**Kick-off: walking humanoid robot for tote handling**

Our logistics customers move totes between benches, shelves and the floor in halls laid out for people. Wheeled machines stop at steps and thresholds. We need a bipedal humanoid robot with two arms and two five-fingered hands.

**Targets**

- Volume: 100 robots a year. Aim for a parts cost under 50,000 euros each.
- Height: 1,710 mm, within 10 mm, so that recorded human motion carries over.
- Mass: 67.2 kg including the hands.
- Driven axes: 55 in total, hands included. The motion software is written for that number.
- Load: a 20 kg tote held in both hands with bent elbows, for up to 20 s at a time. It is taken from an 800 mm bench and set on a 1,200 mm shelf.
- Legs: stand on one leg with the tote and the knee bent 60 degrees. Crouch until the hip joints are below 500 mm. The knee must reach 1,000 degrees a second to catch a stumble.
- Passage: 800 mm doorways with the arms down.
- Supply: 60 V on board, one hour of mixed work per charge.
- Sensing: distances all round, and a stereo view ahead.
- Stop: one button on the robot and one hand-held. The robot must lower itself first; drive power must be off within 3 s.
- Place of use: dry halls, 5 to 35 °C, with people nearby. No loose cables on the limbs.

**What it must fit**

Each site has an overhead gantry with a two-leg sling. Its shackles have 12 mm pins. The robot hangs there whenever it is switched off, and is serviced there.

Processes and suppliers are open. Please come back with a layout, the torque budget for every joint, and an honest list of what falls short.

**Design reasoning**

**What the tote and one leg ask for**

I size the joints for 80 kg of robot, above the target mass, plus the 20 kg tote.

- Knee, one leg, bent 60°: it stands 188 mm off the hip-ankle line. 100 × 9.81 × 0.188 = 185 N m.
- Ankle, weight 120 mm ahead: 100 × 9.81 × 0.12 = 118 N m.
- Hip roll, body with tote and the free leg beside the standing hip: (70 × 0.116 + 15 × 0.232) × 9.81 = 114 N m.
- Hip pitch, one leg, 85 kg 150 mm ahead: 125 N m.
- Waist in a bow, 35 kg at 0.2 m and the tote at 0.5 m: 167 N m. Leaning sideways, with 0.13 and 0.22 m: 88 N m.
- Yaw, turning about 6.5 kg m² with the tote at 10 rad/s²: 65 N m.
- Elbow, forearm level: 10 × 9.81 × 0.378 = 37 N m, about 44 with forearm and hand.
- Shoulder, tote 0.45 m ahead: 44 N m, about 56 with the arm.
- Wrist, hand level: 11.1 × 9.81 × 0.13 = 14 N m.

**1. Spend the 55 axes.** Six per leg, three in the waist, seven per arm and two in the neck make 31. Twelve remain for each hand.

**2. Five drive sizes for 31 joints.** Thirty-one special drives would break the cost aim. Each module has a frameless motor, planetary reducer, crossed roller bearing, driver board and hollow shaft.

| Drive, mm | Joints | Need, N m | Rated / peak, N m |
|---|---|---|---|
| 160 | hip pitch, knee | 125, 185 | 120 / 400 |
| 120 | hip roll | 114 | 55 / 175 |
| 100 | hip yaw, waist yaw | 65, 65 | 54 / 140 |
| 100, two together | waist pitch, roll | 167, 88 | 108, 86 / 280, 224 |
| 76, two together | ankle pitch, roll | 118 | 60 / 120 |
| 76 | shoulder, arm twist, elbow | 56, 44, 44 | 40 / 80 |
| 56 | forearm twist, wrist, neck | 3, 14, 2 | 10 / 20 |

The knee is geared 20:1 and reaches 1,430°/s. At 64:1, even 1,000°/s would need 10,700 rpm from the motor.

**3. Keep the knee drive at the hip.** A drive on the knee is simpler, but its motor and gears alone weigh 2.2 kg and add 2.2 × 0.365² = 0.29 kg m² to every swing of the leg. So the knee drive faces the hip pitch drive across the thigh, and a link works the shin through two 48 mm levers. At 400 N m the link carries 8.3 kN in mid range, and 8.3 / cos 72.5° = 27.7 kN at both ends of the 145° travel. A plain 18 × 12 mm bar of aluminium could buckle sideways at π² × 71,000 × 2,592 / 365² = 13.6 kN. The middle 150 mm is therefore 24 mm thick, which lifts that to about 33 kN. That is only a fifth above the load, so the link is also steel, which lifts the 33 kN to 33 × 210 / 71 = 98 kN and adds about 0.6 kg per leg. It still needs a load test. Both pins are held on both sides.

**4. Let two drives share the ankle and the waist.** One 76 mm drive per ankle axis gives 80 N m, short of 118. Two in the shin, pushing rods on 48 mm cranks and 36 mm levers, give 2 × 80 × 36 / 48 = 120 N m about either axis with the foot level. The waist has the same problem: one 100 mm drive gives 140 N m against 167. Two in the torso tilt it over a cross, whose open middle passes the legs' supply.

**5. Hold each hip at both ends.** The roll drives stand behind the pelvis and turn cradles that hold the yaw drives. With the cradle on the roll drive alone, the pitch drive's 400 N m would tilt one 70 mm bearing. A front pivot, 136 mm ahead of that bearing, takes 400 / 0.136 = 2.9 kN instead, plus 1.2 kN of a landing at three times 80 kg.

**6. Arms as barrels in forks.** Shoulder roll and elbow drives lie in barrels, with an idle bearing opposite the output. Both twist joints have a second crossed roller bearing. A 60 mm bearing in the shoulder can's mouth carries the whole arm.

**7. Gears at the wrist.** The hand must bend 90° each way to keep a tote level. A rod and crank lock there, so three 32-tooth gears, module 1.25, join the bend drive to the wrist.

**8. Fingers.** Half the tote on four fingers is 25 N each. At 40 mm from the knuckle that is 1.0 N m, against 0.6 rated and 1.5 peak from each bought gear module. Beyond 60 mm it would exceed the peak, so the tote must lie close to the palm.

**9. Cables through the joints.** Each limb is one chain of supply wires and a CAN pair, from driver to driver, mostly through the hollow shafts. The ankle leads branch off at the knee drive and run down under the covers. A leg's 18 A is split over three wires per pole. Inline plugs under the caps of shoulder and elbow let an arm come off.

**10. No brakes.** They would add mass to 31 joints, and the gantry holds the robot when it is off. A stop makes it crouch; two transistor switches in series cut the drives after 2 s. Each side of the torso cage carries an eye with a 14 mm hole for the shackles. In the cage's own plate it would lie under the shoulder cover or, if higher, in the way of the turning chin. So it is a piece of its own, which reaches 49 mm outward and holds the pin about 20 mm above the cover. If one leg of the sling goes slack, the other eye bears 80 × 9.81 × 0.049 = 38 N m. Its two M6 screws, 11 mm below the arm's upper edge, then take 1.7 kN each.

**Making a hundred a year**

- Leg, pelvis and waist frames, hoist eyes: 7075-T6, milled. Inside corners follow the cutter, and edges need deburring by hand.
- Torso cage, upper arms and forearms: 6061-T6, milled, since their stresses are low.
- Drive cases: turned, so that seats share one axis.
- Knee links: 42CrMo4, quenched and tempered, milled.
- Hip pivots, link pins, ankle crosses and wrist gears: 16MnCr5, case-hardened.
- Hard covers: PA12, sintered and painted. A 20,000 euro mould would add 200 euros per robot for each cover in the first year. Walls are mostly 1.5 to 2 mm.
- Thigh and flank panels: pressed foam; waist skirt: rubber. They yield where limbs meet.
- Bought: motors, reducers, bearings, rod ends, finger modules, battery, computers, lidar, stereo camera and spreader bar.

**Assembly and service**

1. Build and close the drives on the bench; the knee drives stay open.
2. Fit waist yaw, rear plate, roll drives, cradles and yaw drives to the pelvis. Add the front plate, then press in the pivots.
3. Hang the yokes, pitch drives and inner thigh frames.
4. Join shin, link and outer thigh frame, screw them on, plug in the knee and close its cover. Fit the covers of shin and thigh.
5. Screw the eyes to the cage's sides and build the torso on the waist cross; add battery, neck, computers and shoulders.
6. Fit the torso covers, then the head.
7. Slide in the arms, plug them under the caps and zero every axis on the gantry.

Soft panels pull off hook-and-loop tape for service. The shoulder cover lifts off over the eyes, but only without head and shackles. To come off on the gantry it must be split through its collar and the slots for the eyes.

**Check against the brief**

- Volume: not shown. No process needs large tooling, but machine and assembly hours for two robots a week have to be worked out.
- Cost: not costed; the whole parts list must be priced before release. Five drive sizes, unmoulded hard covers and pieces that serve on either side help it.
- Height: met, 1,712 mm.
- Mass: missed. I estimate about 78 kg, to be weighed. Scanners and cable covers add to it, and past 80 the torques above must be worked out again. I know no cheap way to save 11 kg or more: can you accept it?
- Axes: met, 55.
- Tote: within peak torque in the poses above, but waist, shoulder, arm twist, elbow, wrist and fingers exceed their rated torque. Heating over 20 s is to be tested. At full reach the tote alone takes 65 of the shoulder's 80 N m, so I don't promise it there.
- Bench and shelf: met in reach. From shoulders at 1,385 mm to hands 0.45 m ahead it is 0.49 m at the shelf, within the arm's 0.66 m, and 0.74 m at the bench, so there the knees must lower the shoulders by 0.11 m or more. Lifting from the floor isn't shown: pose and torques have to be worked out.
- One-leg stance: to be tested. With the knee at 60° the ankle levers stand oblique and give about 116 N m, so the weight must stay within 118 mm ahead of the ankle. Hip, knee and ankle all exceed their rated torque there, so long loaded walks may overheat them. The hip pivot's short seat in the cradle needs a load test.
- Crouch: met in reach, even the highest hip axes at 466 mm with ankles at 35° and knees at 135°. Balance is to be tested.
- Knee speed: met, 1,430°/s, though not together with peak torque.
- Doorway: met, 582 mm across the hanging arms with palms turned in. The wrists then pass the hip caps by only a few millimetres, so the robot walks with its arms 5° out, which still stays under 700 mm.
- Supply: 60 V met. The battery holds 60 × 15 = 900 Wh, so an hour allows 900 W on average; to be tested.
- Sensing: lidar and stereo camera fitted, but the view all round is partly missed: behind, the lidar sees only under the jaw's back, which stands level with its eye and carries the dome. A rear sensor must be added; other blind sectors are to be tested.
- Stop: set to 2 s; the crouch under load is to be tested. One button is on the back. Of the hand-held one the model has only the receiver, in the motion computer; how it stops the robot if that computer fails has to be worked out.
- Place of use: missed with people nearby; temperature and contact with people are to be tested; only the fingertips sense touch. Safety scanners must start the crouch while people are still more than 4.9 m away: the robot's 1.7 m plus 2 s of walking at 1.6 m/s, and on top the robot's own steps and the scanners' delay, both to be measured. Nearer than that it can't work, and busy aisles will cost time.
- Cables: missed until the open lengths are covered, then to be tested. Most run inside the limbs or under covers, but short lengths cross the hips, wrists and fingertips in the open. Those need fixed covers, since the joints twist them only inside the hollow shafts. Where finger leads bend over the knuckles, the covers must be flexible, their slack to be worked out.
- Gantry: the eyes take the pins and stand 234 mm apart, beside a head 184 mm wide. Legs that slant together above them would press on the head. So a spreader bar rated for 100 kg comes with each robot and holds them 234 mm apart over the head, 25 mm off each side of it when it looks ahead. Turned far aside, its back, 116 mm from the neck's axis, would touch them, so the controller must limit neck yaw there. Eyes and bar need a load test. Off the gantry, a robot that loses power sinks or falls. Its drivers then short the motor windings, on charge stored on their boards since their own supply is gone too. That slows sinking, not toppling, and is to be tested.

Some joint ranges exclude each other, and the controller must limit them: a raised thigh turns out less, and waist roll shrinks in a deep bow. The chin meets the shoulder cover at about 25° of nod.

**It can't yet work near people**

Scanners, rear sensor, cable covers, the split in the shoulder cover and the spreader bar aren't in the model that follows. The scanners hold up its release: their places, fields of view and wiring have to be worked out. The hand-held stop, the load tests of links, hip pivots, eyes and spreader bar and the test of the drivers hold it up too. The cable covers must follow before delivery.

design.py (build123d, millimetres) builds the pieces and their assembly, and ends with product, the parts list, where each made piece names the folder of its shop programs. Its other words: bodies: what moves as one, the first standing still; joins: how the copies of a body hold; joints: a tree, each at 0 in the pose drawn; loops: pins that close a linkage; couples: gears, screws, belts and cables; order: each copy with the way it comes from, and how far; show: about six seconds of the product at work; yearly: how many are made in a year; spec: the ratings, loads, sizes and flows of such a product; drives: what moves each axis; tools: tool points with their payload; balances: it walks, flies, swims or balances; harnesses: wires and cables with their ends, holds and runs, cut to length; tolerances: datums, sizes and fits that matter, by piece. Part 1 of 6:

FILE: design.py
"""X is forward, Y left, Z up. The pieces of a link are drawn about the axis that moves it (the torso's lies CROSS_Z above its zero), for the left limb hanging straight."""

import math
from collections import namedtuple
from contextlib import contextmanager
from dataclasses import dataclass
from functools import cache

from build123d import *


X, Y, Z = Vector(1, 0, 0), Vector(0, 1, 0), Vector(0, 0, 1)
ORIGIN, CENTRE = (0, 0, 0), [(0, 0)]
FAR = 500  # past any piece

# Skeleton
HIP_Y, HIP_DROP, THIGH, SHIN, ANKLE_HIGH = 116, 140, 365, 390, 70
WAIST_Z, WAIST_RISE, CROSS_Z = 60, 42, 20
SHOULDER_Y, SHOULDER_Z, UPPER_ARM, FOREARM, WRIST = 245, 338, 280, 248, 60
NECK_Z, NECK_RISE = 388, 50

POSE = {
    "waist yaw": 7, "waist roll": 0, "waist pitch": 0, "neck yaw": 7, "neck pitch": 0,
    "hip roll": (3, 5), "hip yaw": (0, 5), "hip pitch": (-1, -20), "knee": (7, 49), "ankle pitch": (-6, -10), "ankle roll": (-3, 8),
    "shoulder pitch": (-36, -48), "shoulder roll": (13, -14), "arm twist": (-79, -78), "elbow": (-118, -72),
    "forearm twist": (-78, -46), "wrist bend": (7, -21), "wrist swing": (-3, 0),
    "thumb swing": (0, 40), "thumb root": (71, 66), "thumb tip": (32, 42), "index spread": (5, 0),
    "index root": (20, 10), "middle root": (8, 10), "ring root": (4, 10), "little root": (0, 5),
    "index tip": (64, 20), "middle tip": (71, 20), "ring tip": (78, 20), "little tip": (78, 10),
}

# Fits
PRESS, SLIP, RUN = 0.03, 0.05, 0.04  # on the diameter
CUP_PRESS, BUSH_PRESS, BALL_PRESS = 0.025, 0.06, 0.01  # drawn cups in an R6 bore, bushes as they are sold, ball bearings in an N7 seat
DOWEL_TIGHT, DOWEL_EASY, DOWEL_POSITION = 0.01, 0.03, 0.02  # a dowel's holes: the one that holds it, those that slide onto it, and the zone in which each lies
CLAMP = 0.03  # what clamps a bearing ring is that much too long
LEAD_IN, SQUEEZE = 0.4, 0.12  # a seal gives that part of its section

# Metric screws: pitch, clearance hole, head, counterbore, key
Thread = namedtuple("Thread", "pitch hole head bore key")
METRIC = {2: Thread(0.4, 2.2, 3.8, 4.3, 1.5), 2.5: Thread(0.45, 2.7, 4.5, 4.9, 2), 3: Thread(0.5, 3.4, 5.5, 6.1, 2.5),
          4: Thread(0.7, 4.5, 7, 7.6, 3), 5: Thread(0.8, 5.5, 8.5, 9.2, 4), 6: Thread(1, 6.6, 10, 11.2, 5),
          8: Thread(1.25, 9, 13, 14.5, 6), 10: Thread(1.5, 11, 16, 17.5, 8)}
CAP, SUNK, BUTTON = "ISO4762", "ISO10642", "ISO7380"
DOWEL, SET_SCREW = "ISO2338", (4, 6)
PIN_HEAD_UNDER = {3: 0.02, 4: 0.02, 5: 0.03, 8: 0.04}  # a diamond pin's head is ground so much under its shank

# A screwed joint: its points lie on the mating plane, whose normal points to the heads; grip is what lies under a head, or what a dowel stands out
Fix = namedtuple("Fix", "size length grip plane points kind", defaults=[CAP])


def plane(way, at=0):
    """The plane square to an axis at that coordinate; its sketch shows (y, z), (x, z) or (x, y), with the first reversed if it faces -X, +Y or -Z."""
    across = Y * way.X - X * way.Y + X * way.Z
    return Plane(Vector(abs(way.X), abs(way.Y), abs(way.Z)) * at, across, way)


def fix(size, length, grip, way, at, points, kind=CAP):
    """Screws along an axis with their heads toward way, at points given as (y, z), (x, z) or (x, y)."""
    return Fix(size, length, grip, plane(way, at), [(u * (way.X - way.Y + way.Z), v) for u, v in points], kind)


def ring_of(radius, count, start=0, centre=(0, 0)):
    turns = [math.radians(start + 360 * k / count) for k in range(count)]
    return [(centre[0] + radius * math.cos(t), centre[1] + radius * math.sin(t)) for t in turns]


def both(*points):
    """The points, then their mirror images in the first coordinate, so that half an outline closes."""
    return [*points, *[(-p[0], *p[1:]) for p in reversed(points) if p[0]]]


# Bearings: bore, outside, width, outside of the inner ring, bore of the outer ring
Bearing = namedtuple("Bearing", "name bore d width inner outer grams")
B6800, B6801 = Bearing("6800", 10, 19, 5, 12.9, 13.3, 5), Bearing("6801", 12, 21, 5, 14.9, 15.3, 6)
B6803, B6804 = Bearing("6803", 17, 26, 5, 19.9, 20.3, 8), Bearing("6804", 20, 32, 7, 23.8, 24.2, 18)
RA30, RA40, RA60 = Bearing("RAU3005", 30, 41, 5, 35, 35.4, 21), Bearing("RAU4005", 40, 51, 5, 45, 45.4, 27), Bearing("CRBS608V", 60, 76, 8, 67, 67.4, 90)
RA70, RA110 = Bearing("CRBS708V", 70, 86, 8, 77, 77.4, 100), Bearing("CRBS1108V", 110, 126, 8, 117, 117.4, 150)
PIN_D, NEEDLE_D, NEEDLE_WIDE = 12, 16, 10  # HK1210 on the crosses


@dataclass(frozen=True)
class Drive:
    """A joint module inside. Its Z runs from the output face to the cover, and both sockets of its driver face +X."""
    d: int
    length: float
    nose: int  # the pilot that a link holds
    flange: float  # thickness of the output flange
    roller: Bearing
    ball: Bearing
    gear: tuple  # ring gear: outside, width
    stator: tuple  # outside, bore, length
    tube: tuple  # cable tube: outside, wall
    output: tuple  # screws: size, radius, count
    mount: tuple
    lid_screw: tuple  # size, length
    lug: int  # width of the ring gear's six lugs, which the mounting screws draw against the link
    dowel: tuple  # three in the output: diameter, length, depth in the carrier
    slot: tuple  # the cover's cable slot: start, width
    sockets: tuple  # mouths of the driver's sockets: at the slot, behind the tube
    pin: float  # phase pins
    ratio: int
    rated: int  # N m
    peak: int  # the driver's limit, for the reducer's sake
    motor_peak: float
    grams: tuple  # stator, rotor, ring gear, carrier with planets, sun
    o_ring: float = 0  # its cord; the larger output bearings have seals of their own

    @property
    def shoulder(self):
        return self.flange + self.roller.width

    @property
    def motor(self):
        return self.shoulder + self.gear[1] + 1

    @property
    def back(self):
        return self.motor + self.stator[2] + 2

    @property
    def board(self):
        return self.back + BOARD_GAP

    @property
    def flat(self):
        """Distance from the axis of the flat that keys rotor and sun gear to the shaft."""
        return self.ball.bore / 2 + 0.2

    @property
    def step(self):
        """Where the bearing cap meets ring gear and housing."""
        return self.shoulder + CAP_FLANGE

    @property
    def lug_thick(self):
        return self.mount[0] + 2

    @property
    def cap(self):
        size = self.lid_screw[0]
        return fix(size, 6 if size == 2 else 8, CAP_FLANGE, -Z, self.step, ring_of(self.mount[1], 3), SUNK)

    @property
    def gland(self):
        """Radius and front face of the O-ring's room."""
        return self.roller.inner / 2 + (1 - SQUEEZE) * self.o_ring, self.flange - 1.35 * self.o_ring

    @property
    def heat_pins(self):
        """Of the thermistor in the winding, between the phase pins."""
        return self.pins_at(77.5, 102.5)

    @property
    def phase_pins(self):
        return self.pins_at(65, 90, 115)

    def pins_at(self, *turns):
        return [ring_of(self.stator[0] / 2 - 3 - self.pin * 1.5, 1, turn)[0] for turn in turns]

    @property
    def pegs(self):
        return [(mouth - PEG_BACK, y) for mouth in self.sockets for y in (-PEG_HALF, PEG_HALF)] if self.d == 76 else []

    @property
    def lid(self):
        size, length = self.lid_screw
        return fix(size, length, length - 2 * size, Z, self.back, ring_of((self.d + self.stator[0]) / 4, 3, 60))


BOARD, BOARD_GAP, LID = 1.6, 6.5, 1.5
NOSE_BACK, CAP_FLANGE, COVER_SPIGOT = 0.5, 2.5, (1, 1.4)  # the nose stands back from the output face; a cover's spigot: step, length
TUBE_SPAN, HEAT_PIN = (0.5, 6), 0.5  # the cable tube starts that far in, and ends that far behind the housing
PEG_D, PEG_BACK, PEG_HALF = 3, 4.58, 2.35  # Molex Micro-Fit 43650 socket
D160 = Drive(160, 75, 133, 4, RA110, B6804, (134, 17), (146, 120, 22), (14, 1), (6, 44, 6), (6, 73, 6), (3, 20), 14, (8, 16, 6), (26, 34), (26.2, -28), 2,
             20, 120, 400, 22, (690, 320, 340, 850, 23))
D120 = Drive(120, 71, 94, 4, RA70, B6804, (96, 15), (106, 82, 20), (14, 1), (5, 27, 6), (5, 53, 6), (3, 20), 12, (5, 16, 6), (26, 34), (26.2, -28), 1.5,
             20, 55, 175, 9.7, (400, 190, 200, 360, 19))
D100 = Drive(100, 71, 81, 4, RA60, B6804, (83, 15), (85, 64, 20), (14, 1), (5, 23, 6), (4, 45.5, 6), (3, 20), 10, (5, 16, 6), (26, 34), (26.2, -21), 1.5,
             30, 54, 140, 6.1, (285, 135, 140, 250, 19))
D76 = Drive(76, 60, 56, 3, RA40, B6801, (58, 17.5), (64, 46, 13), (8, 0.5), (4, 15.5, 6), (4, 33, 6), (2.5, 16), 10, (4, 12, 5.5), (20, 15), (15.8, -19), 1,
            64, 40, 80, 2, (114, 46, 94, 116, 15), 1)
D56 = Drive(56, 49.5, 44, 2.5, RA30, B6800, (43, 13), (45, 30, 10.5), (8, 0.5), (3, 12.3, 6), (2.5, 25.2, 6), (2, 16), 6, (3, 12, 5), (14, 16), (13.5, -11.8), 0.8,
            100, 10, 20, 0.42, (52, 14, 37, 45, 8), 1)
DRIVES = (D160, D120, D100, D76, D56)
RIB_PITCH, RIB_SLOT = 9, (3, 6, 6)  # cooling slots round the covers of the large drives: width, radial depth, length
COVER_RIB = (10, 2.5, 55)  # across the cover of size 76: width, height, angle
IDLE_BOSS, IDLE_PILOT, IDLE_GAP = (34, 5.2), D76.d + 0.5, 34  # the idle bearing's boss, the bore that steadies its cover, the inside of its ear

# Where a drive sits: the middle of the face on which its link lies, the way to its cover, the way of its cable slot, the way between two output screws and two dowels,
# and the length of the hub that stands between link and flange where a second bearing shares the tilt
Seat = namedtuple("Seat", "drive at back slot gap hub", defaults=[0])


def drive_face(seat):
    return Plane(Vector(seat.at) + seat.back * seat.hub, seat.slot, seat.back)


def mount_fix(seat):
    """Screws through the link that holds a drive and through its bearing cap, into the lugs of its ring gear."""
    size, radius, count = seat.drive.mount
    grip, length = {2.5: (3.5, 10), 4: (3, 10), 5: (4, 12), 6: (4, 14)}[size]
    return Fix(size, length, grip, Plane(Vector(seat.at) + seat.back * (seat.hub + seat.drive.shoulder), seat.slot, -seat.back), ring_of(radius, count, 180 / count))


def output_fix(seat):
    """Screws through the link that a drive moves and through its flange, into the planet carrier."""
    size, radius, count = seat.drive.output
    grip, length = {3: (4.5, 12), 4: (3.5, 12), 5: (4, 16), 6: (3.5, 16)}[size]
    return Fix(size, length + seat.hub, grip, Plane(seat.at, seat.gap, -seat.back), ring_of(radius, count, 180 / count))


def output_dowels(screws, drive, hub=0):
    """Between those screws. They centre and clock the link, and take the torque that friction doesn't."""
    d, length, depth = drive.dowel
    length += 2 * math.ceil(hub / 2)
    return Fix(d, length, length - depth - drive.flange - hub, screws.plane, ring_of(drive.output[1], 3, 60), DOWEL)


def thicker(screws, grip, length):
    return screws._replace(grip=grip, length=length)


# Pelvis
PLATE = 10
PELVIS_BACK, PELVIS_FRONT, PELVIS_HALF, PELVIS_TOP, PELVIS_LOW = -65, 60, 53, 38, -4
ROLL_SEAT = Seat(D120, (PELVIS_BACK + 2, HIP_Y, 0), -X, -Y, Z)
WAIST_SEAT = Seat(D100, (0, 0, WAIST_Z), -Z, -X, X)
FRONT_FIX = fix(5, 14, 4.5, X, PELVIS_FRONT, both((30, 30), (45, 30), (30, 14), (45, 14)))
REAR_FIX = fix(6, 16, 3.5, -X, PELVIS_BACK, both((42, 28), (42, 6)))
FRONT_DOWELS = fix(6, 16, 8, X, PELVIS_FRONT, both((16, 31)), DOWEL)  # they line the hip pivots up with the roll drives
REAR_DOWELS = fix(6, 16, 8, -X, PELVIS_BACK, both((42, 17)), DOWEL)
PIVOT_RING = (25, 42, 1.5)  # bore, outside, thickness
PIVOT_NEEDLE = (22, 28, 10)  # HK2210 on each hip pivot: journal, outside, width
PIVOT_SHOULDER, PIVOT_LONG, PIVOT_ROOT = PLATE + 1, 19, 0.5  # behind the plate's face: where the pivot stops on the cradle, and its end; radius in its corners
PIVOT_FIX = fix(2.5, 6, PIVOT_RING[2], X, PELVIS_FRONT + PLATE, [point for y in (HIP_Y, -HIP_Y) for point in ring_of(17.5, 4, 45, (y, 0))], BUTTON)
HUB_SIZE, HUB_Z, SPACER = (84, 56), 18, 5  # hub board
HUB_FIX = fix(3, 12, SPACER + BOARD, -X, PELVIS_BACK - PLATE, both((30, -5), (9, 40)))
HUB_HOOD = (54, -36, 49, 72)  # half width, bottom, top, depth
HOOD_FIX = fix(3, 10, 5, -X, PELVIS_BACK - PLATE, both((34, -26)))
FEED_Z, FEED_Y = -16, 8.5  # the legs' supply leaves the waist drive's slot beside that drive's own plug

# Hip
YAW_SEAT = Seat(D100, (0, 0, -40), Z, -X, -Y, 10)
CRADLE_R, CRADLE_TOP, CRADLE_LID, CRADLE_WALL = 53, 34, (-13, 13, -30, -10), 8
YOKE_HALF, YOKE_HIGH, YOKE_Y = 40, 13, -26
PITCH_SEAT = Seat(D160, (0, YOKE_Y + 2, -HIP_DROP), -Y, Z, Z)
YAW_FIX = thicker(output_fix(YAW_SEAT), YOKE_HIGH, 35)

# Thigh
THIGH_GAP, THIGH_R, KNEE_R = 15, 80, 26  # the frames stand THIGH_GAP each side of the leg's middle
KNEE_SEAT = Seat(D160, (0, THIGH_GAP - 2, 0), Y, -Z, X)
PITCH_FIX = thicker(output_fix(PITCH_SEAT._replace(at=(0, PITCH_SEAT.at[1], 0))), 5, 16)._replace(kind=BUTTON)
CRANK_FIX = thicker(output_fix(KNEE_SEAT), 3.2, 16)._replace(kind=BUTTON)
# The knee. At 400 N m its link carries 8.3 kN in mid range and 27.7 kN at both ends; each of its pins and both of its levers are held on both sides
KNEE_RANGE, KNEE_CRANK, LEVER_R = 145, 48, 18
KNEE_TRUNNION, KNEE_RACE, KNEE_NEEDLE = 25, (30, 12.5), (37, 12)  # IR25x30x12.5 in HK3012, on each side
KNEE_WASHER, KNEE_END, KNEE_RETAINER = (44, 1), 28.05, 4
KNEE_FIX = fix(6, 12, KNEE_RETAINER, Y, KNEE_END, CENTRE, SUNK)
LINK_BAR, LINK_EYE, LINK_SHANK, LINK_SLOT = 18, 17, (24, 115, 100), 6.25  # its shank: thickness, start below the upper pin, end above the lower; half of the gap in which it runs
LINK_PIN_D, LINK_BUSH_D, LINK_WIDE, LINK_PIN_LONG = 16, 18, 12, 25.5  # ISO 3547 bushes
CHEEK_FACE, CHEEK_TRUNNION, CHEEK_BUSH = -13.75, (24, 40), (44, 10)
CHEEK_FIX = fix(6, 16, 4, -Y, -LINK_SLOT, [(-28, 0)], BUTTON)
CHEEK_DOWEL = fix(8, 16, 7, -Y, -LINK_SLOT, [(-D160.output[1], 0)], DOWEL)
FRAME_OUTLINE = [(-58, -76, 12), (-72, -292, -74), (0, -THIGH, KNEE_R), (26, -300, 22), (81, -145, 11), (92, -72, -34)]  # circles that the outline runs round
FRAME_WINDOW = [(26, -106, 18), (-16, -104, 14), (17, -244, 9), (24, -244, 9), (50, -150, 14)]
FRAME_POST, DOWEL_POST = 18, 14
FRAME_FIX = fix(6, 16, 3.5, Y, THIGH_GAP, [(-58, -76), (-41.5, -123), (-25, -170), (81, -145)])
FRAME_DOWELS = fix(6, 16, 8, Y, THIGH_GAP, [(-17, -193), (69, -186)], DOWEL)
SHELL_FIX = fix(3, 10, 5, Y, THIGH_GAP + PLATE, [(76, -170), (52, -255)])
BACK_SHELL_FIX = fix(3, 10, 5, Y, THIGH_GAP + PLATE, [(-51, -99), (-35, -146)])
# z, back, front, inner side, outer side, fullness, widest line
THIGH_ROWS = [(-388, -54, 71, -43, 45, 2.8, 0), (-330, -57, 78, -45, 48, 2.8, 2), (-220, -62, 94, -52, 64, (3.2, 3), 12), (-130, -70, 112, -56, 80, (3.6, 3), 22),
              (-65, -86, 122, -54, 89, (4, 3), 35), (99, -85, 119, -46, 91, (4.8, 3), 48)]
OUTER_PANEL = [(-150, -400), (14, -400), (14, -330, 300), (72, -190, 400), (106, -60, 110), (104, -38), (-150, -38)]
INNER_PANEL = [(-150, -170), (-45, -170), (-39, -220), (-23, -330), (-23, -400), (40, -400), (52, -320, 300), (98, -130, 300), (106, -60), (-150, -60)]
INNER_FRONT = [(-FAR, -300), (-45, -300), (-8, -180, 250), (22, -127, 60), (28, -88), (28, -60), (-FAR, -60)]  # the inner panel from the front: soft where the raised thigh meets the pelvis
BACK_STRIP = (3, 3, 10, 20, 24, 24)  # half width of the back shell at each row
CUFF_LOW, CUFF_HIGH, CUFF_SLANT = -372, 52, 12
HIP_CAP_R, HIP_CAP_X, HIP_CAP_Y, HIP_CAP_RIM, HIP_SKIRT = 93, 9, 92, 72, 84  # the disc stands ahead of the hip's axis; its skirt lies round the knee drive
HIP_OPENING, KNEE_SLOT = (37, -93), (39, -165)
HIP_EDGE = (CRADLE_R + 2, 32)  # in front the shell's edge passes outside the cradle: distance from the leg's middle, radius of its sweep inward
HIP_RETURN = [(14, 150), (14, 0), (82, 0), (86, -56, 70), (130, -98), (130, 150)]  # that edge's flange, from the side
HIP_TAIL = [(8, HIP_EDGE[0] - 1, 60), (-44, 84)]  # over the disc the shell runs out to a point
BACK_WALL, BACK_TOP = (4.5, -134), -20  # the back shell's wall round its neck, and from which height
SHELL_LEAN = 42  # the front shell is drawn leaning, as it lies in the printer
CAP_HOLES = (3, 7, 82)
SHELL, FOAM = 2, 3.5
LIP, LIP_WIDE, LIP_ROOT = 1.5, 8, 5  # under the edges of the soft panels, for their hook-and-loop tape

# Shin and foot
SHIN_HALF, SHIN_NECK, SHIN_SPAR, SHIN_RING = 31, 13.95, 15, 42
LINK_POCKETS = [(FAR, 20), (17, 6), (6, -6), (-8, -26), (-19, -42)]  # the fork's floor steps down behind the axis, where the link lies in the folded leg: x, lower end
# Each crank runs in two crossed roller bearings, which share the tilt of its overhung ball
ANKLE_SEATS = (Seat(D76, (2, SHIN_HALF + 1, -78), -Y, X, X, 8), Seat(D76, (2, -SHIN_HALF - 1, -158), Y, X, X, 8))
ANKLE_CRANK, CRANK_THICK, ANKLE_LEVER = 48, 10, (-36, 36, 2)
FORK_IN, EAR_R, CROSS_HALF = 13.5, 13, 16.5
BALL_D, BALL_STUD, BALL_REACH, BALL_COLLAR = 16, (10, 10), 12, (14, 2.5)  # wide-angle rod end; its ball is one piece with a hexagon collar and an M10 stud
EYE_D, EYE_WIDE, EYE_SHANK, ROD_THREAD, ROD_D = 22, 6, (24, 36), 8, 12
# depth below the knee, half width, back, front, fullness
GUARD_ROWS = [(0, 37, -30, 72, 2.6), (80, 38, -34, 63, 3), (160, 37, -36, 54, 3), (210, 34, -33, 44, 2.7), (300, 29, -25, 31, 2.6), (404, 28, -20, 22, 3.2)]
GUARD_END = 8 - SHIN  # stops above the ankle pin to fit the printer
GUARD_FIX = fix(3, 10, 4.5, X, 16, [(0, -235), (0, -315)], BUTTON)
FOOT_TOP, SOLE = -24, 12
# x, half width, top, fullness
FOOT_ROWS = [(-81, 5, -38, 3.2), (-79, 14, -36.5, 3.2), (-72, 25, -33.5, 3.2), (-58, 33, -29, 3.2), (-32, 34, -23, 3.2), (8, 30, -22, 3), (40, 33, -24, 2.6), (80, 40, -34, 2.4),
             (110, 43, -43, 2.6), (130, 42, -49.5, 3.2), (148, 36, -52, 4), (159, 25, -52.5, 4.5), (163.5, 13, -52.5, 4.5), (164.5, 4, -52.5, 4.5)]
FOOT_ARCH = [(-46, -1), (-32, 12, 14), (8, 15, 40), (52, -1)]  # x, height over the sole
SOLE_EDGE = [(-86, 41, 36), (8, 31, 200), (122, 50, 60), (169, 28, 34)]  # half of its outline
FOOT_SLOT = [(62, 0, 9), (116, 0, 6.5)]
BLOCK_FIX = fix(5, 16, 6, -Z, FOOT_TOP, both((23, 7), (23, -7)))
TREAD_PITCH, TREAD = 15, (4, 3)

# Waist and torso
CROSS_SIDE, CHEEK_R, CHEEK, CROSS_WASHER = 24.88, 15, (26, 38), (24, 1)
WAIST_CRANK, CAGE_Y, CAGE_X, SADDLE_Z, ARCH_Z, PLATFORM_THICK = 50, 58, 78, 40, 62, 9
PLATFORM_HALF, PLATFORM_HEEL = 31, (-46, -13)  # the rear cheek carries the rods' bar and spreads into a heel, which ends behind the saddle's ears
PLATFORM_SPINE, SPINE_FILLET = 15, 6  # height of that heel and of the spine between the cheeks
PLATFORM_EYE = (16, 23)  # countersunk in the spine, so that the legs' supply has room to sway
BUSH, BUSH_X = (7.8, 12, 12), -11  # grips the legs' supply
TILT_SEAT = Seat(D100, (0, CAGE_Y - 2, 104), Y, -X, X)
WAIST_ROD = TILT_SEAT.at[2] - CROSS_Z
WAIST_LEAD = 16  # levers and cranks stand that much above level, so that the rods keep clear of dead centre in a deep bow
WAIST_LEVER = (-WAIST_CRANK * math.cos(math.radians(WAIST_LEAD)), 40, WAIST_RISE + WAIST_CRANK * math.sin(math.radians(WAIST_LEAD)))
SHELF_Z, BATTERY = 160, (150, 108, 160)
DECK_TOP = NECK_Z - 1
SADDLE_FIX = fix(6, 16, 3.5, Y, CAGE_Y, both((15, SADDLE_Z + 6)))
SHELF_FIX = fix(4, 12, 4, Y, CAGE_Y, both((55, SHELF_Z + 4)))
DECK_FIX = fix(4, 12, 4, Y, CAGE_Y, both((38, DECK_TOP - 6)))
BATTERY_FIX = fix(5, 12, 2.5, -Z, SHELF_Z + 8, both((66, 30), (66, -30)))
COMPUTER, COMPUTER_Z = (110, 48, 92), 226
COMPUTER_FIX = fix(3, 8, 2.5, Y, CAGE_Y + PLATE, both((48, COMPUTER_Z - 51), (48, COMPUTER_Z + 51)))
POWER_SIZE, POWER_Z, ARM_SOCKET_Y = (136, 130), 245, 46
POWER_PEGS = both(*[(POWER_SIZE[0] / 2 - 1 - PEG_BACK, ARM_SOCKET_Y + y) for y in (-PEG_HALF, PEG_HALF)])
POWER_FIX = fix(3, 12, SPACER + BOARD, -X, -CAGE_X, both((CAGE_Y + 5, POWER_Z - 60), (CAGE_Y + 5, POWER_Z + 60)))
BACK_FIX = fix(3, 12, SPACER + BOARD, -X, -CAGE_X, both((CAGE_Y + 5, 120), (CAGE_Y + 5, 150)))
CHEST_FIX = fix(3, 10, 5, Y, CAGE_Y + PLATE, [(70, 135), (70, 270)])
YOKE_COVER_FIX = fix(3, 12, 6.5, Z, DECK_TOP, [(-36, 48), (-36, -48)])
SHOULDER_REACH, CAN_D, CAN_FLANGE, CAN_WALL = 65, 92, 110, 2.5
SHOULDER_RING = 3  # from the fork to the CRBS608V that carries the arm
HOIST = (14, 18, 112, 446)  # an eye on each side of the cage, for the gantry's shackles: hole, radius, inner face, height
HOIST_ARM = (395.5, 414)  # its arm runs between the shoulder can and the cover: bottom, top
HOIST_FIX = fix(6, 16, 3.5, -Y, CAGE_Y + PLATE, both((11, 403)))
SHOULDER_SEAT = Seat(D76, (0, SHOULDER_Y - SHOULDER_REACH, SHOULDER_Z), -Y, Z, X, 15)
PRESSER_FIX = fix(3, 8, SHOULDER_RING - NOSE_BACK, -Z, SHOULDER_RING, ring_of(42, 6), SUNK)
CAN_FIX = fix(4, 12, 4, Y, CAGE_Y + PLATE, ring_of(50.5, 6, 0, (0, SHOULDER_Z)))
ARMHOLE_R, COLLAR_R, FLANK_BACK, FLANK_SEAM = 54, 50, -62, 262
ARMHOLE_RIM, COLLAR_RIM = (7, 180), (5, 1.5)  # width and face of the raised edges
# z, half width, back, front, fullness
TORSO_ROWS = [(-14, 139, -104, 104, 3.5), (60, 140, -105, 106, 3.5), (140, 143, -108, 110, 3.4), (210, 156, -115, 116, 3.2), (280, 176, -124, 120, 3),
              (338, 180, -120, 104, 3), (378, 177, -102, 82, 3), (402, 166, -84, 60, 2.8), (420, 122, -70, 46, 2.4), (434, 66, -58, 30, 2.2)]
BAND_LOW = [(-140, -10), (30, -4, 150), (100, 38, 30), (140, 42)]
BAND_TOP = [(-140, 58), (40, 62, 300), (140, 96)]
BACK_SEAM = [(-44, 0), (-46, 150, 400), (-68, 262, 50), (-140, 292)]
CHEST_TOP, SEAM = 370, 0.4
CHEST_SEAM = [(84, 0), (80, 200, 300), (80, 320, 80), (52, CHEST_TOP), (140, CHEST_TOP)]
VENTS = both((9, 338), (27, 334), (0, 320), (18, 318), (36, 314), (9, 300), (27, 297), (0, 282))
SPEAKER_Z = 312
PANEL, PANEL_SEAT, PANEL_DEEP = {"Stop button": (0, 105), "Power button": (22, 80), "Charge socket": (-22, 80)}, (-108, -100), 22  # in 16 mm holes of the back

# Neck and head
NECK_SEAT = Seat(D56, (0, 0, NECK_Z), -Z, -X, X)
NOD_SEAT = Seat(D56, (0, -24, NECK_RISE), Y, -Z, X)
CHIN_THICK, CHIN_ARM = 6, (38, 52, 14, 26, 22)  # the arm that carries the jaw: back, front, bottom, top, reach
CHIN_FIX = fix(4, 30, 22, Z, CHIN_ARM[3], [(45, -13), (45, 13)])
GROMMET = (8, 10)
JAW_ROWS = [(-9, 33, -40, 64, 3), (18, 53, -60, 82, 2.7), (52, 73, -98, 84, 2.6), (82, 84, -112, 86, 2.5), (120, 90, -115, 90, 2.5), (160, 88, -113, 90, 2.5)]
JAW_OUTLINE = [(-130, 120), (-56, 120, 70), (-6, 84, 80), (13, 44, 70), (24, 0), (58, 2, 2), (77, 20, 2), (66, 48), (20, 108, 160), (-52, 149, 110), (-130, 149)]
JAW_WALL, JAW_SKIN, JAW_FLOOR = 14, 2.8, 66
# x, half width, bottom, top, fullness, widest line
DOME_ROWS = [(-116, 20, 155, 173, (2.2, 4), 166), (-110, 40, 152, 179, (2.2, 4), 166), (-94, 62, 150, 191, (2.2, 4), 165), (-62, 82, 147, 209, (2.2, 4.5), 164),
             (-24, 90, 142, 222, (2.2, 5), 162), (12, 92, 138, 227, (2.3, 5), 161), (44, 88, 134, 221, (2.3, 5), 160), (68, 80, 132, 206, (2.6, 5), 160),
             (84, 69, 132, 190, (3.4, 5), 160), (102, 56, 135, 185, (4, 5), 160)]
PAN_EDGE = [(-112, 30, 26), (-78, 75, 70), (2, 92, 200), (76, 76, 34), (87, 0, 130)]  # half of the opening under the dome, which the pan closes
HEAD_DUCT = [(-42, 75, 160), (-24, 81, 122), (10, 76, 84), (30, 62, 57), (26, 30, 50), (17, 10, 38)]  # cable way in the jaw
PAN_Z, TRAY_Z = 156, 178
BROW_X, BROW_R, BROW_WALL = 97, 150, 9  # the brow's face is an arc in plan
BROW = [(14, 128), (0, 137, 5), (0, 187, 8), (14, 200)]  # its section: depth behind that arc, height
VISOR, VISOR_DEEP, VISOR_BEVEL = (108, 30, 2, 162), 4, (5, 8, 4)  # the pane: width, height, thickness, its middle; the slopes round it: beside, below, above
VISOR_CORNER = 4
JAW_SLOTS = [((-2, 78), (8, 86)), ((33, 10), (42, 18))]
LIDAR, LIDAR_X, CAMERA, CAMERA_X = (65, 40, 23), 8, (25, 90, 25), 66
TRAY_FIX = fix(3, 8, 3, Z, TRAY_Z, [(x, y) for x in (-44, 46) for y in (-46, 46)])
LIDAR_FIX = fix(3, 8, 3, Z, TRAY_Z, [(LIDAR_X + x, y) for x in (-24, 24) for y in (-18, 18)])  # Livox Mid-360 foot
CAMERA_FIX = fix(3, 8, 3, Z, TRAY_Z, [(CAMERA_X - 4, y) for y in (-22.5, 22.5)])
PAN_FIX = fix(3, 8, 3, Z, PAN_Z, [(-105, 0), (-74, 62), (-74, -62)])
DOME_FIX = fix(3, 8, 3, -Z, PAN_Z + PAN_FIX.grip, [(-80, 0), (10, 62), (10, -62)])
INSERT = (4, 6)  # outside, length

# Arm
FORK_GAP, FORK_FLAT, FORK_BASE, CAP_R = 31.5, 42, 12, 30
ELBOW_REACH, WRIST_REACH, WRIST_RANGE = 85, 133, 90
SHOULDER_FORK_ROWS = [(-SHOULDER_REACH, 36, 43, 3), (-42, 33, 44, 4.5), (-4, 40, 44, 6), (40, 40, 44, 6)]  # toward the axis, half depth, half width, fullness
ELBOW_FORK_ROWS = [(-ELBOW_REACH, 43, 43, 2), (-48, 42, 44, 2.8), (-4, 39, 44, 5.5), (39, 39, 44, 6)]
FORK_SEAT = Seat(D76, (0, -FORK_GAP, 0), Y, -Z, -Z)
TWIST_SEAT = Seat(D76, (0, 0, ELBOW_REACH - UPPER_ARM), Z, Y, -Y, 10)
TURN_SEAT = Seat(D56, (0, 0, WRIST_REACH - FOREARM), Z, -Y, Y, 9)
ARM_RING, FOREARM_RING = 87, 72
ARM_ROWS = [(-42, 42, 38, 5), (14, 42, 39, 4.5), (48, 42, 42, 2.5), (88, 46, 46, 2), (140, 45, 45, 2), (192, 43, 43, 2)]
FOREARM_ROWS = [(-41, 41, 36, 5), (10, 41, 35, 4.5), (56, 36, 34, 2.4), (85, 36, 36, 2), (112, 36, 36, 2)]
ARM_RING_FIX = fix(2.5, 10, 3.5, -Z, TWIST_SEAT.at[2] + D76.shoulder, ring_of(40.5, 12, 15))
FOREARM_RING_FIX = fix(3, 8, 3, -Z, TURN_SEAT.at[2] + D56.shoulder, ring_of(32, 4))
MODULE, TEETH, GEAR_WIDE, BACKLASH = 1.25, 32, 6, 0.025  # wrist gears
GEAR_STEP, GEAR_BORE = MODULE * TEETH, 14
WRIST_EAR, GEAR_Y, GEAR_COVER_Y, DRIVE_COVER_Y = -35.5, -42, -48.5, 16
WRIST_PRESSER = (54, 1.5)
WRIST_PRESSER_FIX = fix(2, 5, WRIST_PRESSER[1], Y, WRIST_EAR, ring_of(24, 6), SUNK)
IDLER_BUSH, IDLER_SHANK, IDLER_BORE, END_PLAY = (18, 20), 16, 9, 0.3
GEAR_COVER_FIX = fix(2, 6, 2, -Y, GEAR_COVER_Y, both((20, 1.5 * GEAR_STEP)))
DRIVE_COVER_FIX = fix(2, 6, 2, Y, DRIVE_COVER_Y, both((26, 56)))
BEND_SEAT = Seat(D56, (0, GEAR_Y, 2 * GEAR_STEP), Y, Z, Z)
SWING_SEAT = Seat(D56, (24.5, 0, 0), -X, -Y, -Z)
# depth, half depth, inner side, outer side, fullness
WRIST_ROWS = [(-WRIST_REACH, 36, -36, 36, (2, 2), 0), (-120, 35, -41, 35, (2, 2.3), -2), (-102, 34, -53, 35, (2.2, 2.9), -7), (-78, 37, -56, 38, (2.4, 3.3), -10),
              (-54, 35, -56, 40, (2.6, 3.4), -11), (-26, 30, -56, 39, (2.6, 3.8), -12), (28, 28, -56, 32, (2.6, 3.8), -12)]
WRIST_SEAT, WRIST_END = (48, -6), 34  # the fork's end is hollowed round the ball: radius and its centre; where that arc runs out
WRIST_BALL_ROWS = [(GEAR_Y, 20), (-33, 27), (-18, 34.5), (0, 37), (16, 35), (27, 29), (33, 21), (36, 10)]  # y, half size
BALL_BACK, BALL_CAP = -18, (30.4, -31, 1.3)  # the cap over the swing drive's back: radius, crown, wall
BRACKET_THICK, BRACKET_FOOT, BRACKET_DISC, HAND_FLANGE = 8, 6, (56, 3), (44, 14)
HAND_FIX = fix(3, 12, BRACKET_FOOT, Z, 0, ring_of(16, 4, 45))
HAND_DOWELS = fix(3, 12, 5.5, Z, 0, ring_of(16, 2), DOWEL)

# Hand, drawn from its flange; the palm faces +X and the thumb +Y
SERVO_LONG, SERVO_HEAD, SERVO_HALF, SERVO_SIDE, SERVO_DISC = 44, 8.5, 7, 5.5, (13, 6)  # finger module; its disc: diameter, distance from the middle
SERVO_FEET, SERVO_EYES, DISC_R = (16, 40), (18, 32), 4
FINGER_X, PHALANX, FINGER_TIP, FINGER_HALF = -7, 58, 39, 8.5
FINGER_Y = {"index": 32, "middle": 9.5, "ring": -11, "little": -31.5}
KNUCKLE_Z = {"index": -108, "middle": -111, "ring": -108, "little": -101}
# Covers and pads of the fingers and thumbs: depth below the joint, half width, height of the crown
FINGER_BACK, FINGER_PAD = [(8, 8.2, 6.6), (18, 9, 7), (36, 8.8, 5.8), (50, 8, 5)], [(17, 7, 1.6), (24, 8.4, 3.6), (33, 8.4, 3.8), (43, 7, 1.6)]
THUMB_BACK, THUMB_PAD = [(9, 17, 18), (20, 20, 21), (34, 20, 21), (49, 19, 17)], [(20, 13, 1.6), (29, 16, 4), (37, 16, 4.5), (44, 13, 2)]
THUMB_TIP_ROWS = [(15, 13, 19, 3), (28, 12.8, 18.4, 2.8), (42, 11.5, 16, 2.5), (51, 9, 12.5, 2.3), (56, 5.5, 7.5, 2.2), (58, 1, 1.5, 2)]  # depth, half thickness, half width, fullness
SPRING_WASHER = (2.1, 4.4, 0.5)  # DIN 127 for M2, pressed flat
SPREAD_BACK, PALM_PLATE, TIP_ROOT, FINGER_R, NAIL = 28, 3, 15, 8.8, -2.5
THUMB_AT, THUMB_OUT, THUMB_PLATE = (PALM_PLATE + SERVO_HALF, 30, -30), (0, 23, -10), 6
# from the flange, half width, back, palm, fullness
PALM_ROWS = [(HAND_FLANGE[1], 27, -15, 18, 2.4), (21, 38, -18, 21, 2.7), (32, 45, -21, 23, 3), (58, 49, -23, 25, 3.1), (82, 48, -22, 22, 3.4), (104, 45, -19, 16, 4)]
KNUCKLE_ARC = (7, 170)  # the shells end in an arc along the knuckles: where it is furthest out, radius
PALM_WALL = 1.5
HAND_BOARD, HAND_BOARD_Z = (62, 26), -37
HAND_SOCKETS = [*[(-30.2, y, 180) for y in (8, 0, -8)], *[(8 * k - 20, -12.2, -90) for k in range(6)], *[(30.2, y, 0) for y in (-8, 0, 8)]]  # mouth and facing
HAND_BOARD_FIX = fix(2, 6, BOARD, -X, -4, [(-14, HAND_BOARD_Z), (14, HAND_BOARD_Z)])
BACK_OF_HAND_FIX = fix(2, 6, 3, -X, 0, [(38, -53), (-38, -53)])
PALM_FIX = fix(2, 6, 3, X, PALM_PLATE, [(-30, -48), (12, -54)])


# Sketches


def outline(corners):
    """A polygon; a third number rounds that corner, or chamfers it if negative."""
    points, ends = [Vector(*c[:2]) for c in corners], []
    for k, corner in enumerate(corners):
        here, size = points[k], corner[2] if len(corner) > 2 else 0
        back, on = (points[k - 1] - here).normalized(), (points[(k + 1) % len(points)] - here).normalized()
        half = math.radians(back.get_angle(on)) / 2
        cut = size / math.tan(half) if size > 0 else -size
        ends.append((here + back * cut, here + (back + on).normalized() * size * (1 / math.sin(half) - 1) if size > 0 else None, here + on * cut))
    return closed(ends)


def round_circles(circles):
    """The outline that runs anticlockwise round circles (x, y, radius), as a belt would; a negative radius hollows it."""
    normals = []
    for (x0, y0, r0), (x1, y1, r1) in zip(circles, circles[1:] + circles[:1]):
        normals.append(math.atan2(y1 - y0, x1 - x0) - math.acos((r0 - r1) / math.hypot(x1 - x0, y1 - y0)))
    ends = []
    for k, (x, y, r) in enumerate(circles):
        sweep = (normals[k] - normals[k - 1]) % math.tau - (r < 0) * math.tau
        ends.append([Vector(x + r * math.cos(normals[k - 1] + sweep * f), y + r * math.sin(normals[k - 1] + sweep * f)) for f in (0, 0.5, 1)])
    return closed(ends)


def closed(ends):
    edges = []
    for (start, middle, end), following in zip(ends, ends[1:] + ends[:1]):
        if (start - end).length > 1e-6:
            edges.append(Edge.make_line(start, end) if middle is None else Edge.make_three_point_arc(start, middle, end))
        if (end - following[0]).length > 1e-6:
            edges.append(Edge.make_line(end, following[0]))
    return Face(Wire(edges))


def disc(d, centre=(0, 0)):
    return Face(Wire.make_circle(d / 2, Plane((*centre, 0))))


def box(u0, u1, v0, v1, radius=0):
    return outline([(u0, v0, radius), (u1, v0, radius), (u1, v1, radius), (u0, v1, radius)])


def slot(a, b, width):
    return round_circles([(*a, width / 2), (*b, width / 2)])


# Features. A sketch shows (y, z) along X, (x, z) along Y and (x, y) along Z, and runs from a to b on that axis


def prism(sketch, axis, a, b):
    return Solid.extrude(plane(-Y if axis == Y else axis, a) * sketch, axis * (b - a))


def pad(sketch, axis, a, b, mode=Mode.ADD):
    extrude(plane(-Y if axis == Y else axis, a) * sketch, b - a, dir=axis, mode=mode)


def pocket(sketch, axis, a=-FAR, b=FAR):
    pad(sketch, axis, a, b, Mode.SUBTRACT)


def trim(sketch, axis, a=-FAR, b=FAR):
    pad(sketch, axis, a, b, Mode.INTERSECT)


def holes(d, points, axis, a=-FAR, b=FAR):
    add([prism(disc(d, p), axis, a, b) for p in points], mode=Mode.SUBTRACT)


def round_corners(part, axis, radius):
    """Rounds the inside corners that run along an axis, as the end mill leaves them."""
    def hollow(edge):
        a, b = (face.normal_at(edge.center()) for face in part.faces() if edge in face.edges())
        return a.get_angle(b) > 10 and part.is_inside(edge.center() + (a - b).normalized() * 0.1)

    straight = [edge for face in part.faces() for edge in face.edges().filter_by(Axis(ORIGIN, axis))]
    fillet([edge for edge in part.edges() if straight.count(edge) == 2 and hollow(edge)], radius)


def turned(profile, mode=Mode.ADD):
    """Revolves corners (radius, z) about Z."""
    revolve(Plane.XZ * outline(profile), Axis.Z, mode=mode)


def along_screws(screws, d, a, b):
    return [Solid.make_cylinder(d / 2, b - a, Plane(screws.plane.from_local_coords((*p, a)), z_dir=screws.plane.z_dir)) for p in screws.points]


def clearance(screws, sink=0):
    """Clearance holes, countersunk, or counterbored by sink."""
    thread = METRIC[screws.size]
    add(along_screws(screws, thread.hole, 0, screws.grip), mode=Mode.SUBTRACT)
    if screws.kind == SUNK:
        head = 1.12 * screws.size
        with Locations(*[screws.plane * Pos(*p, screws.grip) for p in screws.points]):
            Cone(thread.hole / 2, head, head - thread.hole / 2, align=(Align.CENTER, Align.CENTER, Align.MAX), mode=Mode.SUBTRACT)
    if sink:
        add(along_screws(screws, thread.bore, screws.grip, screws.grip + sink), mode=Mode.SUBTRACT)


def thread_depth(screws):
    return math.ceil(2 * (screws.length - screws.grip + 1.6 * METRIC[screws.size].pitch)) / 2


def tapped(screws, through=0):
    """Tapped holes: through that thickness, or blind with the core drilled on past the thread."""
    pitch, depth = METRIC[screws.size].pitch, through or thread_depth(screws)
    add(along_screws(screws, screws.size, -depth, 0), mode=Mode.SUBTRACT)
    if not through:
        add(along_screws(screws, screws.size - pitch, -depth - 2 * pitch, -depth), mode=Mode.SUBTRACT)


def dowel_holes(dowels, tight=False, through=None):
    """Reamed: through between two heights over the mating plane, or blind below it with the pilot drilled on."""
    d, depth = dowels.size + (-DOWEL_TIGHT if tight else DOWEL_EASY), dowels.length - dowels.grip + 0.5
    add(along_screws(dowels, d, *(through or (-depth, 0))), mode=Mode.SUBTRACT)
    if not through:
        add(along_screws(dowels, dowels.size - 0.3, -depth - 1, -depth), mode=Mode.SUBTRACT)


def output_holes(screws, drive, thick, sink=0):
    """A link's holes for the screws and dowels of a drive's output."""
    clearance(screws, sink)
    dowel_holes(output_dowels(screws, drive), through=(0, thick))


def lead_in(d, mouth, out):
    """The chamfer at the mouth of a bore into which something is pressed."""
    add(Solid.make_cone(d / 2 + LEAD_IN, d / 2, LEAD_IN, Plane(mouth, z_dir=-out)), mode=Mode.SUBTRACT)


def set_screw_hole(mouth, out, depth):
    add(Solid.make_cylinder(SET_SCREW[0] / 2, depth, Plane(mouth, z_dir=-out)), mode=Mode.SUBTRACT)


def insert_holes(screws):
    add(along_screws(screws, INSERT[0], -INSERT[1] - 1, 0), mode=Mode.SUBTRACT)


def other_side(screws):
    """The same joint mirrored from left to right."""
    flip = lambda v: Vector(v.X, -v.Y, v.Z)
    return screws._replace(plane=Plane(flip(screws.plane.origin), flip(screws.plane.x_dir), flip(screws.plane.z_dir)), points=[(u, -v) for u, v in screws.points])


def drive_seat(seat, room=0, front=0, body=None):
    """H7 pilot bore and counterbored holes for a drive's housing; room is the depth of a pocket for its body. With a hub, the seat of the second bearing too."""
    drive, face, screws = seat.drive, drive_face(seat), mount_fix(seat)
    if seat.hub:
        extrude(face.offset(-seat.hub) * disc(drive.roller.d - 3), seat.hub + 1, mode=Mode.SUBTRACT)
        extrude(face.offset(NOSE_BACK - drive.roller.width + CLAMP) * disc(drive.roller.d), drive.roller.width, mode=Mode.SUBTRACT)
    extrude(face.offset(-front) * disc(drive.nose), drive.shoulder + front, mode=Mode.SUBTRACT)
    if room:
        extrude(face.offset(drive.shoulder) * disc(body or drive.d + 0.6), room, mode=Mode.SUBTRACT)
    clearance(screws, drive.shoulder - screws.grip + front + seat.hub)


# Sculpted bodies


def section(x, y0, y1, z0, z1, upper, lower, mid):
    """The outline across X, widest at mid. Fullness 2 is an ellipse, 6 nearly a rectangle."""
    y, edges = (y0 + y1) / 2, []
    for wide, high, fullness, way in ((y1, z1, upper, 1), (y0, z1, upper, -1), (y0, z0, lower, 1), (y1, z0, lower, -1)):
        pull = min((8 * 0.5 ** (1 / fullness) - 4) / 3, 1)
        edges.append(Edge.make_bezier(*[(x, wide, mid), (x, wide, mid + pull * (high - mid)), (x, y + pull * (wide - y), high), (x, y, high)][::way]))
    return Wire(edges)


def rounded_end(row, depth, how):
    """Rows that close an end over depth, as a "dome" or as a "barrel" about Z with rounded rims."""
    x, y0, y1, z0, z1, upper, lower, mid = row
    y, rows = (y0 + y1) / 2, []
    for f in (0.12, 0.2, 0.3, 0.4, 0.5, 0.6, 0.7, 0.8, 0.87, 0.93, 0.97, 0.99, 1):
        high = f if how == "dome" else 1 - (1 - f) ** 4 * {"barrel": 1.3, "drum": 0.2}[how]
        rows.append((x + depth * (1 - math.sqrt(1 - f * f)), y + (y0 - y) * f, y + (y1 - y) * f, mid + (z0 - mid) * high, mid + (z1 - mid) * high, upper, lower, mid))
    return rows


def even(rows, count=44):
    """Rows at even steps, on curves that pass through the given ones and never overshoot them."""
    steps = [math.hypot(b[0] - a[0], max(abs(v - u) for u, v in zip(a[1:5], b[1:5]))) for a, b in zip(rows, rows[1:])]
    rates = [[(v - u) / h for u, v in zip(a, b)] for a, b, h in zip(rows, rows[1:], steps)]
    slopes = [rates[0], *([2 * p * q / (p + q) if p * q > 0 else 0 for p, q in zip(a, b)] for a, b in zip(rates, rates[1:])), rates[-1]]
    out = []
    for i in range(count):
        s, k = i * sum(steps) / (count - 1), 0
        while k < len(steps) - 1 and s > steps[k]:
            s, k = s - steps[k], k + 1
        t, h = s / steps[k], steps[k]
        out.append([(1 + 2 * t) * (1 - t) ** 2 * a + t * (1 - t) ** 2 * h * p + t * t * (3 - 2 * t) * b + t * t * (t - 1) * h * q
                    for a, b, p, q in zip(rows[k], rows[k + 1], slopes[k], slopes[k + 1])])
    return out

def body(rows, at=Plane.XY, wall=0, start=None, end=None):
    """A loft along X through rows (x, y0, y1, z0, z1, fullness, mid), or with wall the room inside it. start, end: (depth, how) closes that end."""
    rows = [(*r[:5], *(r[5] if isinstance(r[5], tuple) else (r[5], r[5])), r[6] if len(r) > 6 else (r[3] + r[4]) / 2) for r in rows]
    near = [(rows[max(k - 1, 0)], rows[min(k + 1, len(rows) - 1)]) for k in range(len(rows))]
    rows = [(r[0], *(r[i] + wall * math.hypot(1, (b[i] - a[i]) / (b[0] - a[0])) * (1 if i % 2 else -1) for i in range(1, 5)), *r[5:]) for r, (a, b) in zip(rows, near)]
    for way, how in ((1, start), (-1, end)):
        first, *rest = rows[::way]
        first = (first[0] + way * (wall if how else -bool(wall)), *first[1:])
        rows = ((rounded_end(first, way * (how[0] - wall), how[1]) if how else [first]) + rest)[::way]
    return Solid.make_loft([at * section(*r) for r in even(rows)])


def symmetric(rows):
    return [(x, -half, half, *rest) for x, half, *rest in rows]


def limb(rows, **ends):
    """A loft downward through rows (depth, half size in X, half size in Y, fullness); its barrels lie along Y."""
    return body([(depth, -a, a, -b, b, fullness) for depth, a, b, fullness in rows], HANGING, **ends)


UPWARD, DOWNWARD, HANGING, STANDING = Plane(ORIGIN, Z, X), Plane(ORIGIN, -Z, X), Plane(ORIGIN, -Z, Y), Plane(ORIGIN, Z, Y)


def mirrored(part):
    with BuildPart() as piece:
        add(part)
        mirror(about=Plane.XZ, mode=Mode.REPLACE)
    return piece.part


# Standard parts


def make_screw(kind, size, length):
    thread, r = METRIC[size], size / 2
    top = {CAP: size, BUTTON: 0.55 * size, SUNK: 0}[kind]
    head = {CAP: [(r, 0), (thread.head / 2, 0), (thread.head / 2, top, -0.1 * size)],
            BUTTON: [(r, 0), (thread.head / 2 + 0.1, 0), (thread.head / 2 - 0.1, 0.22 * size), (0.45 * size, top)],
            SUNK: [(r, -0.62 * size), (1.12 * size, 0)]}[kind]
    with BuildPart() as screw:
        turned([(0, -length), (r, -length, -0.1 * size), *head, (0, top)])
        with BuildSketch(Plane.XY.offset(top)):
            RegularPolygon((thread.key if kind == CAP else 0.65 * size) / 2, 6, major_radius=False)
        extrude(amount=-0.45 * size, mode=Mode.SUBTRACT)
    return screw.part


def make_set_screw():
    size, length = SET_SCREW
    with BuildPart() as screw:
        turned([(0, -length), (size / 2, -length, -0.12 * size), (size / 2, 0), (0, 0)])
        with BuildSketch():
            RegularPolygon(size / 4, 6, major_radius=False)
        extrude(amount=-0.4 * size, mode=Mode.SUBTRACT)
    return screw.part


def make_thread_insert():
    with BuildPart() as insert:
        pad(disc(INSERT[0]) - disc(3), Z, -INSERT[1], 0)
    return insert.part


def make_ring(bore, d, width, inside=0, outside=0):
    """A bearing ring, washer or spacer, with its chamfers."""
    with BuildPart() as ring:
        turned([(bore / 2, 0, -inside), (d / 2, 0, -outside), (d / 2, width, -outside), (bore / 2, width, -inside)])
    return ring.part


def make_cup(shaft, d, width):
    """A drawn cup needle bearing."""
    return make_ring(shaft + RUN, d, width, outside=0.3)


def make_bush(bore, d, width):
    """Oversize for a bore of d."""
    return make_ring(bore, d + BUSH_PRESS, width, outside=0.3)


def make_o_ring(drive):
    with BuildPart() as ring:
        Torus((drive.roller.inner + drive.o_ring) / 2, drive.o_ring / 2)
    return ring.part


def make_inner_ring(bearing):
    return make_ring(bearing.bore, bearing.inner, bearing.width, inside=0.3)


def make_outer_ring(bearing):
    return make_ring(bearing.outer, bearing.d, bearing.width, outside=0.3)


def make_dowel(d, length):
    with BuildPart() as dowel:
        turned([(0, 0), (d / 2, 0, -min(0.1 * d, 0.8)), (d / 2, length, -min(0.1 * d, 0.8)), (0, length)])
    return dowel.part


def make_diamond_pin(drive, length):
    """Round where it is bonded in; its head touches the hole only on two lands, toward Y."""
    d, _, shank = drive.dowel
    with BuildPart() as pin:
        add(make_dowel(d, length))
        lands = disc(d - PIN_HEAD_UNDER[d]) & outline([(0.42 * d, 0), (d / 10, d / 2), (-d / 10, d / 2), (-0.42 * d, 0), (-d / 10, -d / 2), (d / 10, -d / 2)])
        pocket(disc(2 * d) - lands, Z, shank, length)
    return pin.part


def make_nut(d, across, high):
    with BuildPart() as nut:
        with BuildSketch():
            RegularPolygon(across / 2, 6, major_radius=False)
            Circle(d / 2, mode=Mode.SUBTRACT)
        extrude(amount=high)
    return nut.part


def make_rod_end():
    """The eye lies about Z, the shank along X."""
    with BuildPart() as eye:
        Cylinder(EYE_D / 2, EYE_WIDE)
        pad(box(BALL_D / 2, EYE_D / 2 + 5, -5, 5), Z, -EYE_WIDE / 2, EYE_WIDE / 2)
        pad(disc(ROD_THREAD), X, EYE_D / 2 + 6, EYE_SHANK[1])
        pad(disc(EYE_WIDE - 0.1), X, EYE_D / 2 + 5, EYE_D / 2 + 6)
        Sphere(BALL_D / 2 + 0.05, mode=Mode.SUBTRACT)
    return eye.part


def make_rod_ball():
    (thread, long), (across, high) = BALL_STUD, BALL_COLLAR
    with BuildPart() as ball:
        Sphere(BALL_D / 2)
        trim(box(-FAR, FAR, -FAR, 6.5), Y)
        turned([(0, -BALL_REACH - long), (thread / 2, -BALL_REACH - long, -0.8), (thread / 2, -BALL_REACH), (6.5, -BALL_REACH), (6.5, high - BALL_REACH), (4.4, high + 2 - BALL_REACH), (4.4, 0), (0, 0)])
        with BuildSketch(Plane.XY.offset(-BALL_REACH)):
            RegularPolygon(across / 2, 6, major_radius=False)
        extrude(amount=high)
    return ball.part


# Joint modules


def make_bearing_cap(drive):
    """The pilot of the module. O-ring and output bearing go in from the back, and the ring gear's spigot clamps the bearing against its lip."""
    r, nose, roller, lip = drive.d / 2, (drive.nose - SLIP) / 2, drive.roller.d / 2, drive.roller.outer / 2
    gland = [(drive.gland[0], drive.flange), drive.gland, (lip, drive.gland[1])] if drive.o_ring else [(lip, drive.flange)]
    with BuildPart() as cap:
        turned([(lip, NOSE_BACK), (nose, NOSE_BACK, -LEAD_IN), (nose, drive.shoulder), (r, drive.shoulder, -LEAD_IN), (r, drive.step), (roller, drive.step, -LEAD_IN), (roller, drive.flange), *gland])
        clearance(lug_fix(drive))
        clearance(drive.cap)
    return cap.part


def lug_fix(drive):
    return mount_fix(Seat(drive, ORIGIN, Z, X, X))._replace(plane=Plane((0, 0, drive.step), X, -Z), grip=CAP_FLANGE)


def lugs(drive, width, end, top):
    """The ring gear's lugs, or their slots."""
    lug = prism(box(drive.gear[0] / 2 - 2, end, -width / 2, width / 2), Z, drive.step, top)
    return [lug.rotate(Axis.Z, 360 * (k + 0.5) / drive.mount[2]) for k in range(drive.mount[2])]


def make_drive_housing(drive):
    """The ring gear goes in from the front, its lugs into slots; the stator from the back, against its shoulder."""
    r, gear, stator = drive.d / 2, drive.gear[0] / 2, (drive.stator[0] + SLIP) / 2
    with BuildPart() as housing:
        turned([(gear, drive.step, -LEAD_IN), (r, drive.step), (r, drive.back, -LEAD_IN), (stator, drive.back, -LEAD_IN), (stator, drive.motor), (gear, drive.motor, -LEAD_IN)])
        add(lugs(drive, drive.lug, drive.d, drive.step + drive.lug_thick + 0.2), mode=Mode.SUBTRACT)
        tapped(drive.cap)
        tapped(drive.lid)
    return housing.part


def flange_holes(drive):
    screws = output_fix(Seat(drive, ORIGIN, Z, X, X))
    holes(METRIC[screws.size].hole, screws.points, Z)
    dowel_holes(output_dowels(screws, drive), through=(-FAR, FAR))


def make_output_flange(drive):
    """Clamps the output bearing and runs in the O-ring; the cable tube is pressed into it against a shoulder. Its front step is the pilot of a second bearing."""
    r, pilot, spigot = drive.roller.inner / 2, (drive.roller.bore - SLIP) / 2, (drive.ball.d - SLIP) / 2
    seat, bore = (drive.tube[0] - PRESS) / 2, drive.tube[0] / 2 - drive.tube[1]
    with BuildPart() as flange:
        turned([(bore, 0, -0.3), (pilot, 0), (pilot, NOSE_BACK), (r, NOSE_BACK), (r, drive.flange, -0.3), (spigot, drive.flange), (spigot, drive.flange + 1.5, -0.3),
                (spigot - 1.5, drive.flange + 1.5), (spigot - 1.5, drive.flange + 0.8), (seat, drive.flange + 0.8, -0.2), (seat, TUBE_SPAN[0]), (bore, TUBE_SPAN[0])])
        flange_holes(drive)
    return flange.part


def make_output_hub(seat):
    """Between a drive's flange and its link, along Z from the link. The output screws clamp the second bearing's inner ring between its collar and the flange."""
    drive, roller = seat.drive, seat.drive.roller
    collar, bore = seat.hub + NOSE_BACK - roller.width + CLAMP, drive.output[1] - drive.output[0] - 1
    with BuildPart() as hub:
        turned([(bore, 0, -1), (roller.inner / 2, 0, -LEAD_IN), (roller.inner / 2, collar), ((roller.bore - BALL_PRESS) / 2, collar), ((roller.bore - BALL_PRESS) / 2, seat.hub, -LEAD_IN), (bore, seat.hub)])
        flange_holes(drive)
    return hub.part


def rotor_shaft_blank(drive):
    journal = drive.ball.bore / 2
    bore = min(drive.tube[0] / 2 + drive.tube[1], journal - 0.75)
    seat, front, rear = journal + 1 + PRESS / 2, drive.flange + 1.5, drive.back - 0.5 - drive.ball.width
    with BuildPart() as shaft:
        turned([(bore, front), (journal, front, -0.3), (journal, front + drive.ball.width), (seat, front + drive.ball.width, -0.3), (seat, drive.motor - 1),
                (journal + 2, drive.motor - 1), (journal + 2, drive.motor + 1), (seat, drive.motor + 1), (seat, rear, -0.3), (journal, rear),
                (journal, drive.back + 3, -0.3), (bore, drive.back + 3)])
    return shaft.part


def make_rotor_shaft(drive):
    """Hollow; the rotor is pressed on and the sun gear bonded on against the collar, and its flat drives them."""
    with BuildPart() as shaft:
        add(rotor_shaft_blank(drive))
        pocket(box(-FAR, FAR, drive.flat, FAR), Z)
    return shaft.part


def bore_flat(drive, a, b):
    pad(disc(drive.ball.bore + 3) & box(-FAR, FAR, drive.flat, FAR), Z, a, b)


def make_end_shield(drive):
    """Holds the rear rotor bearing, and the driver board on a ledge."""
    r, stator, seat, back = drive.d / 2, drive.stator[0] / 2, (drive.ball.d - BALL_PRESS) / 2, drive.back
    hub, top, (step, long) = back - 0.5 - drive.ball.width, drive.board + BOARD, COVER_SPIGOT
    with BuildPart() as shield:
        turned([(seat, hub, -0.3), (seat + 1.5, hub), (seat + 1.5, back - 1.2), (stator, back - 1.2, -0.3), (stator, back), (r, back, -LEAD_IN), (r, top + long - 0.1),
                (r - step, top + long - 0.1, -0.3), (r - step, top), (stator + 0.1, top), (stator + 0.1, drive.board), (stator - 1.2, drive.board), (stator - 1.2, back + 0.8), (seat - 1.5, back + 0.8),
                (seat - 1.5, back - 0.5), (seat, back - 0.5)])
        holes(METRIC[drive.lid.size].hole, drive.lid.points, Z)
        holes(drive.pin + 1.3, drive.phase_pins, Z)
        holes(HEAT_PIN + 1, drive.heat_pins, Z)
    return shield.part


def rib_angles(drive):
    """Cooling slots all round a cover, but for its screws and its cable slot."""
    count = 6 * round(math.pi * drive.d / RIB_PITCH / 6)
    clear = math.degrees(math.asin((drive.slot[1] + 8) / (drive.d - 2 * RIB_SLOT[1])))
    return [360 * k / count for k in range(count) if drive.d >= 100 and clear < 360 * k / count < 360 - clear and (6 * k) % (2 * count) != count]
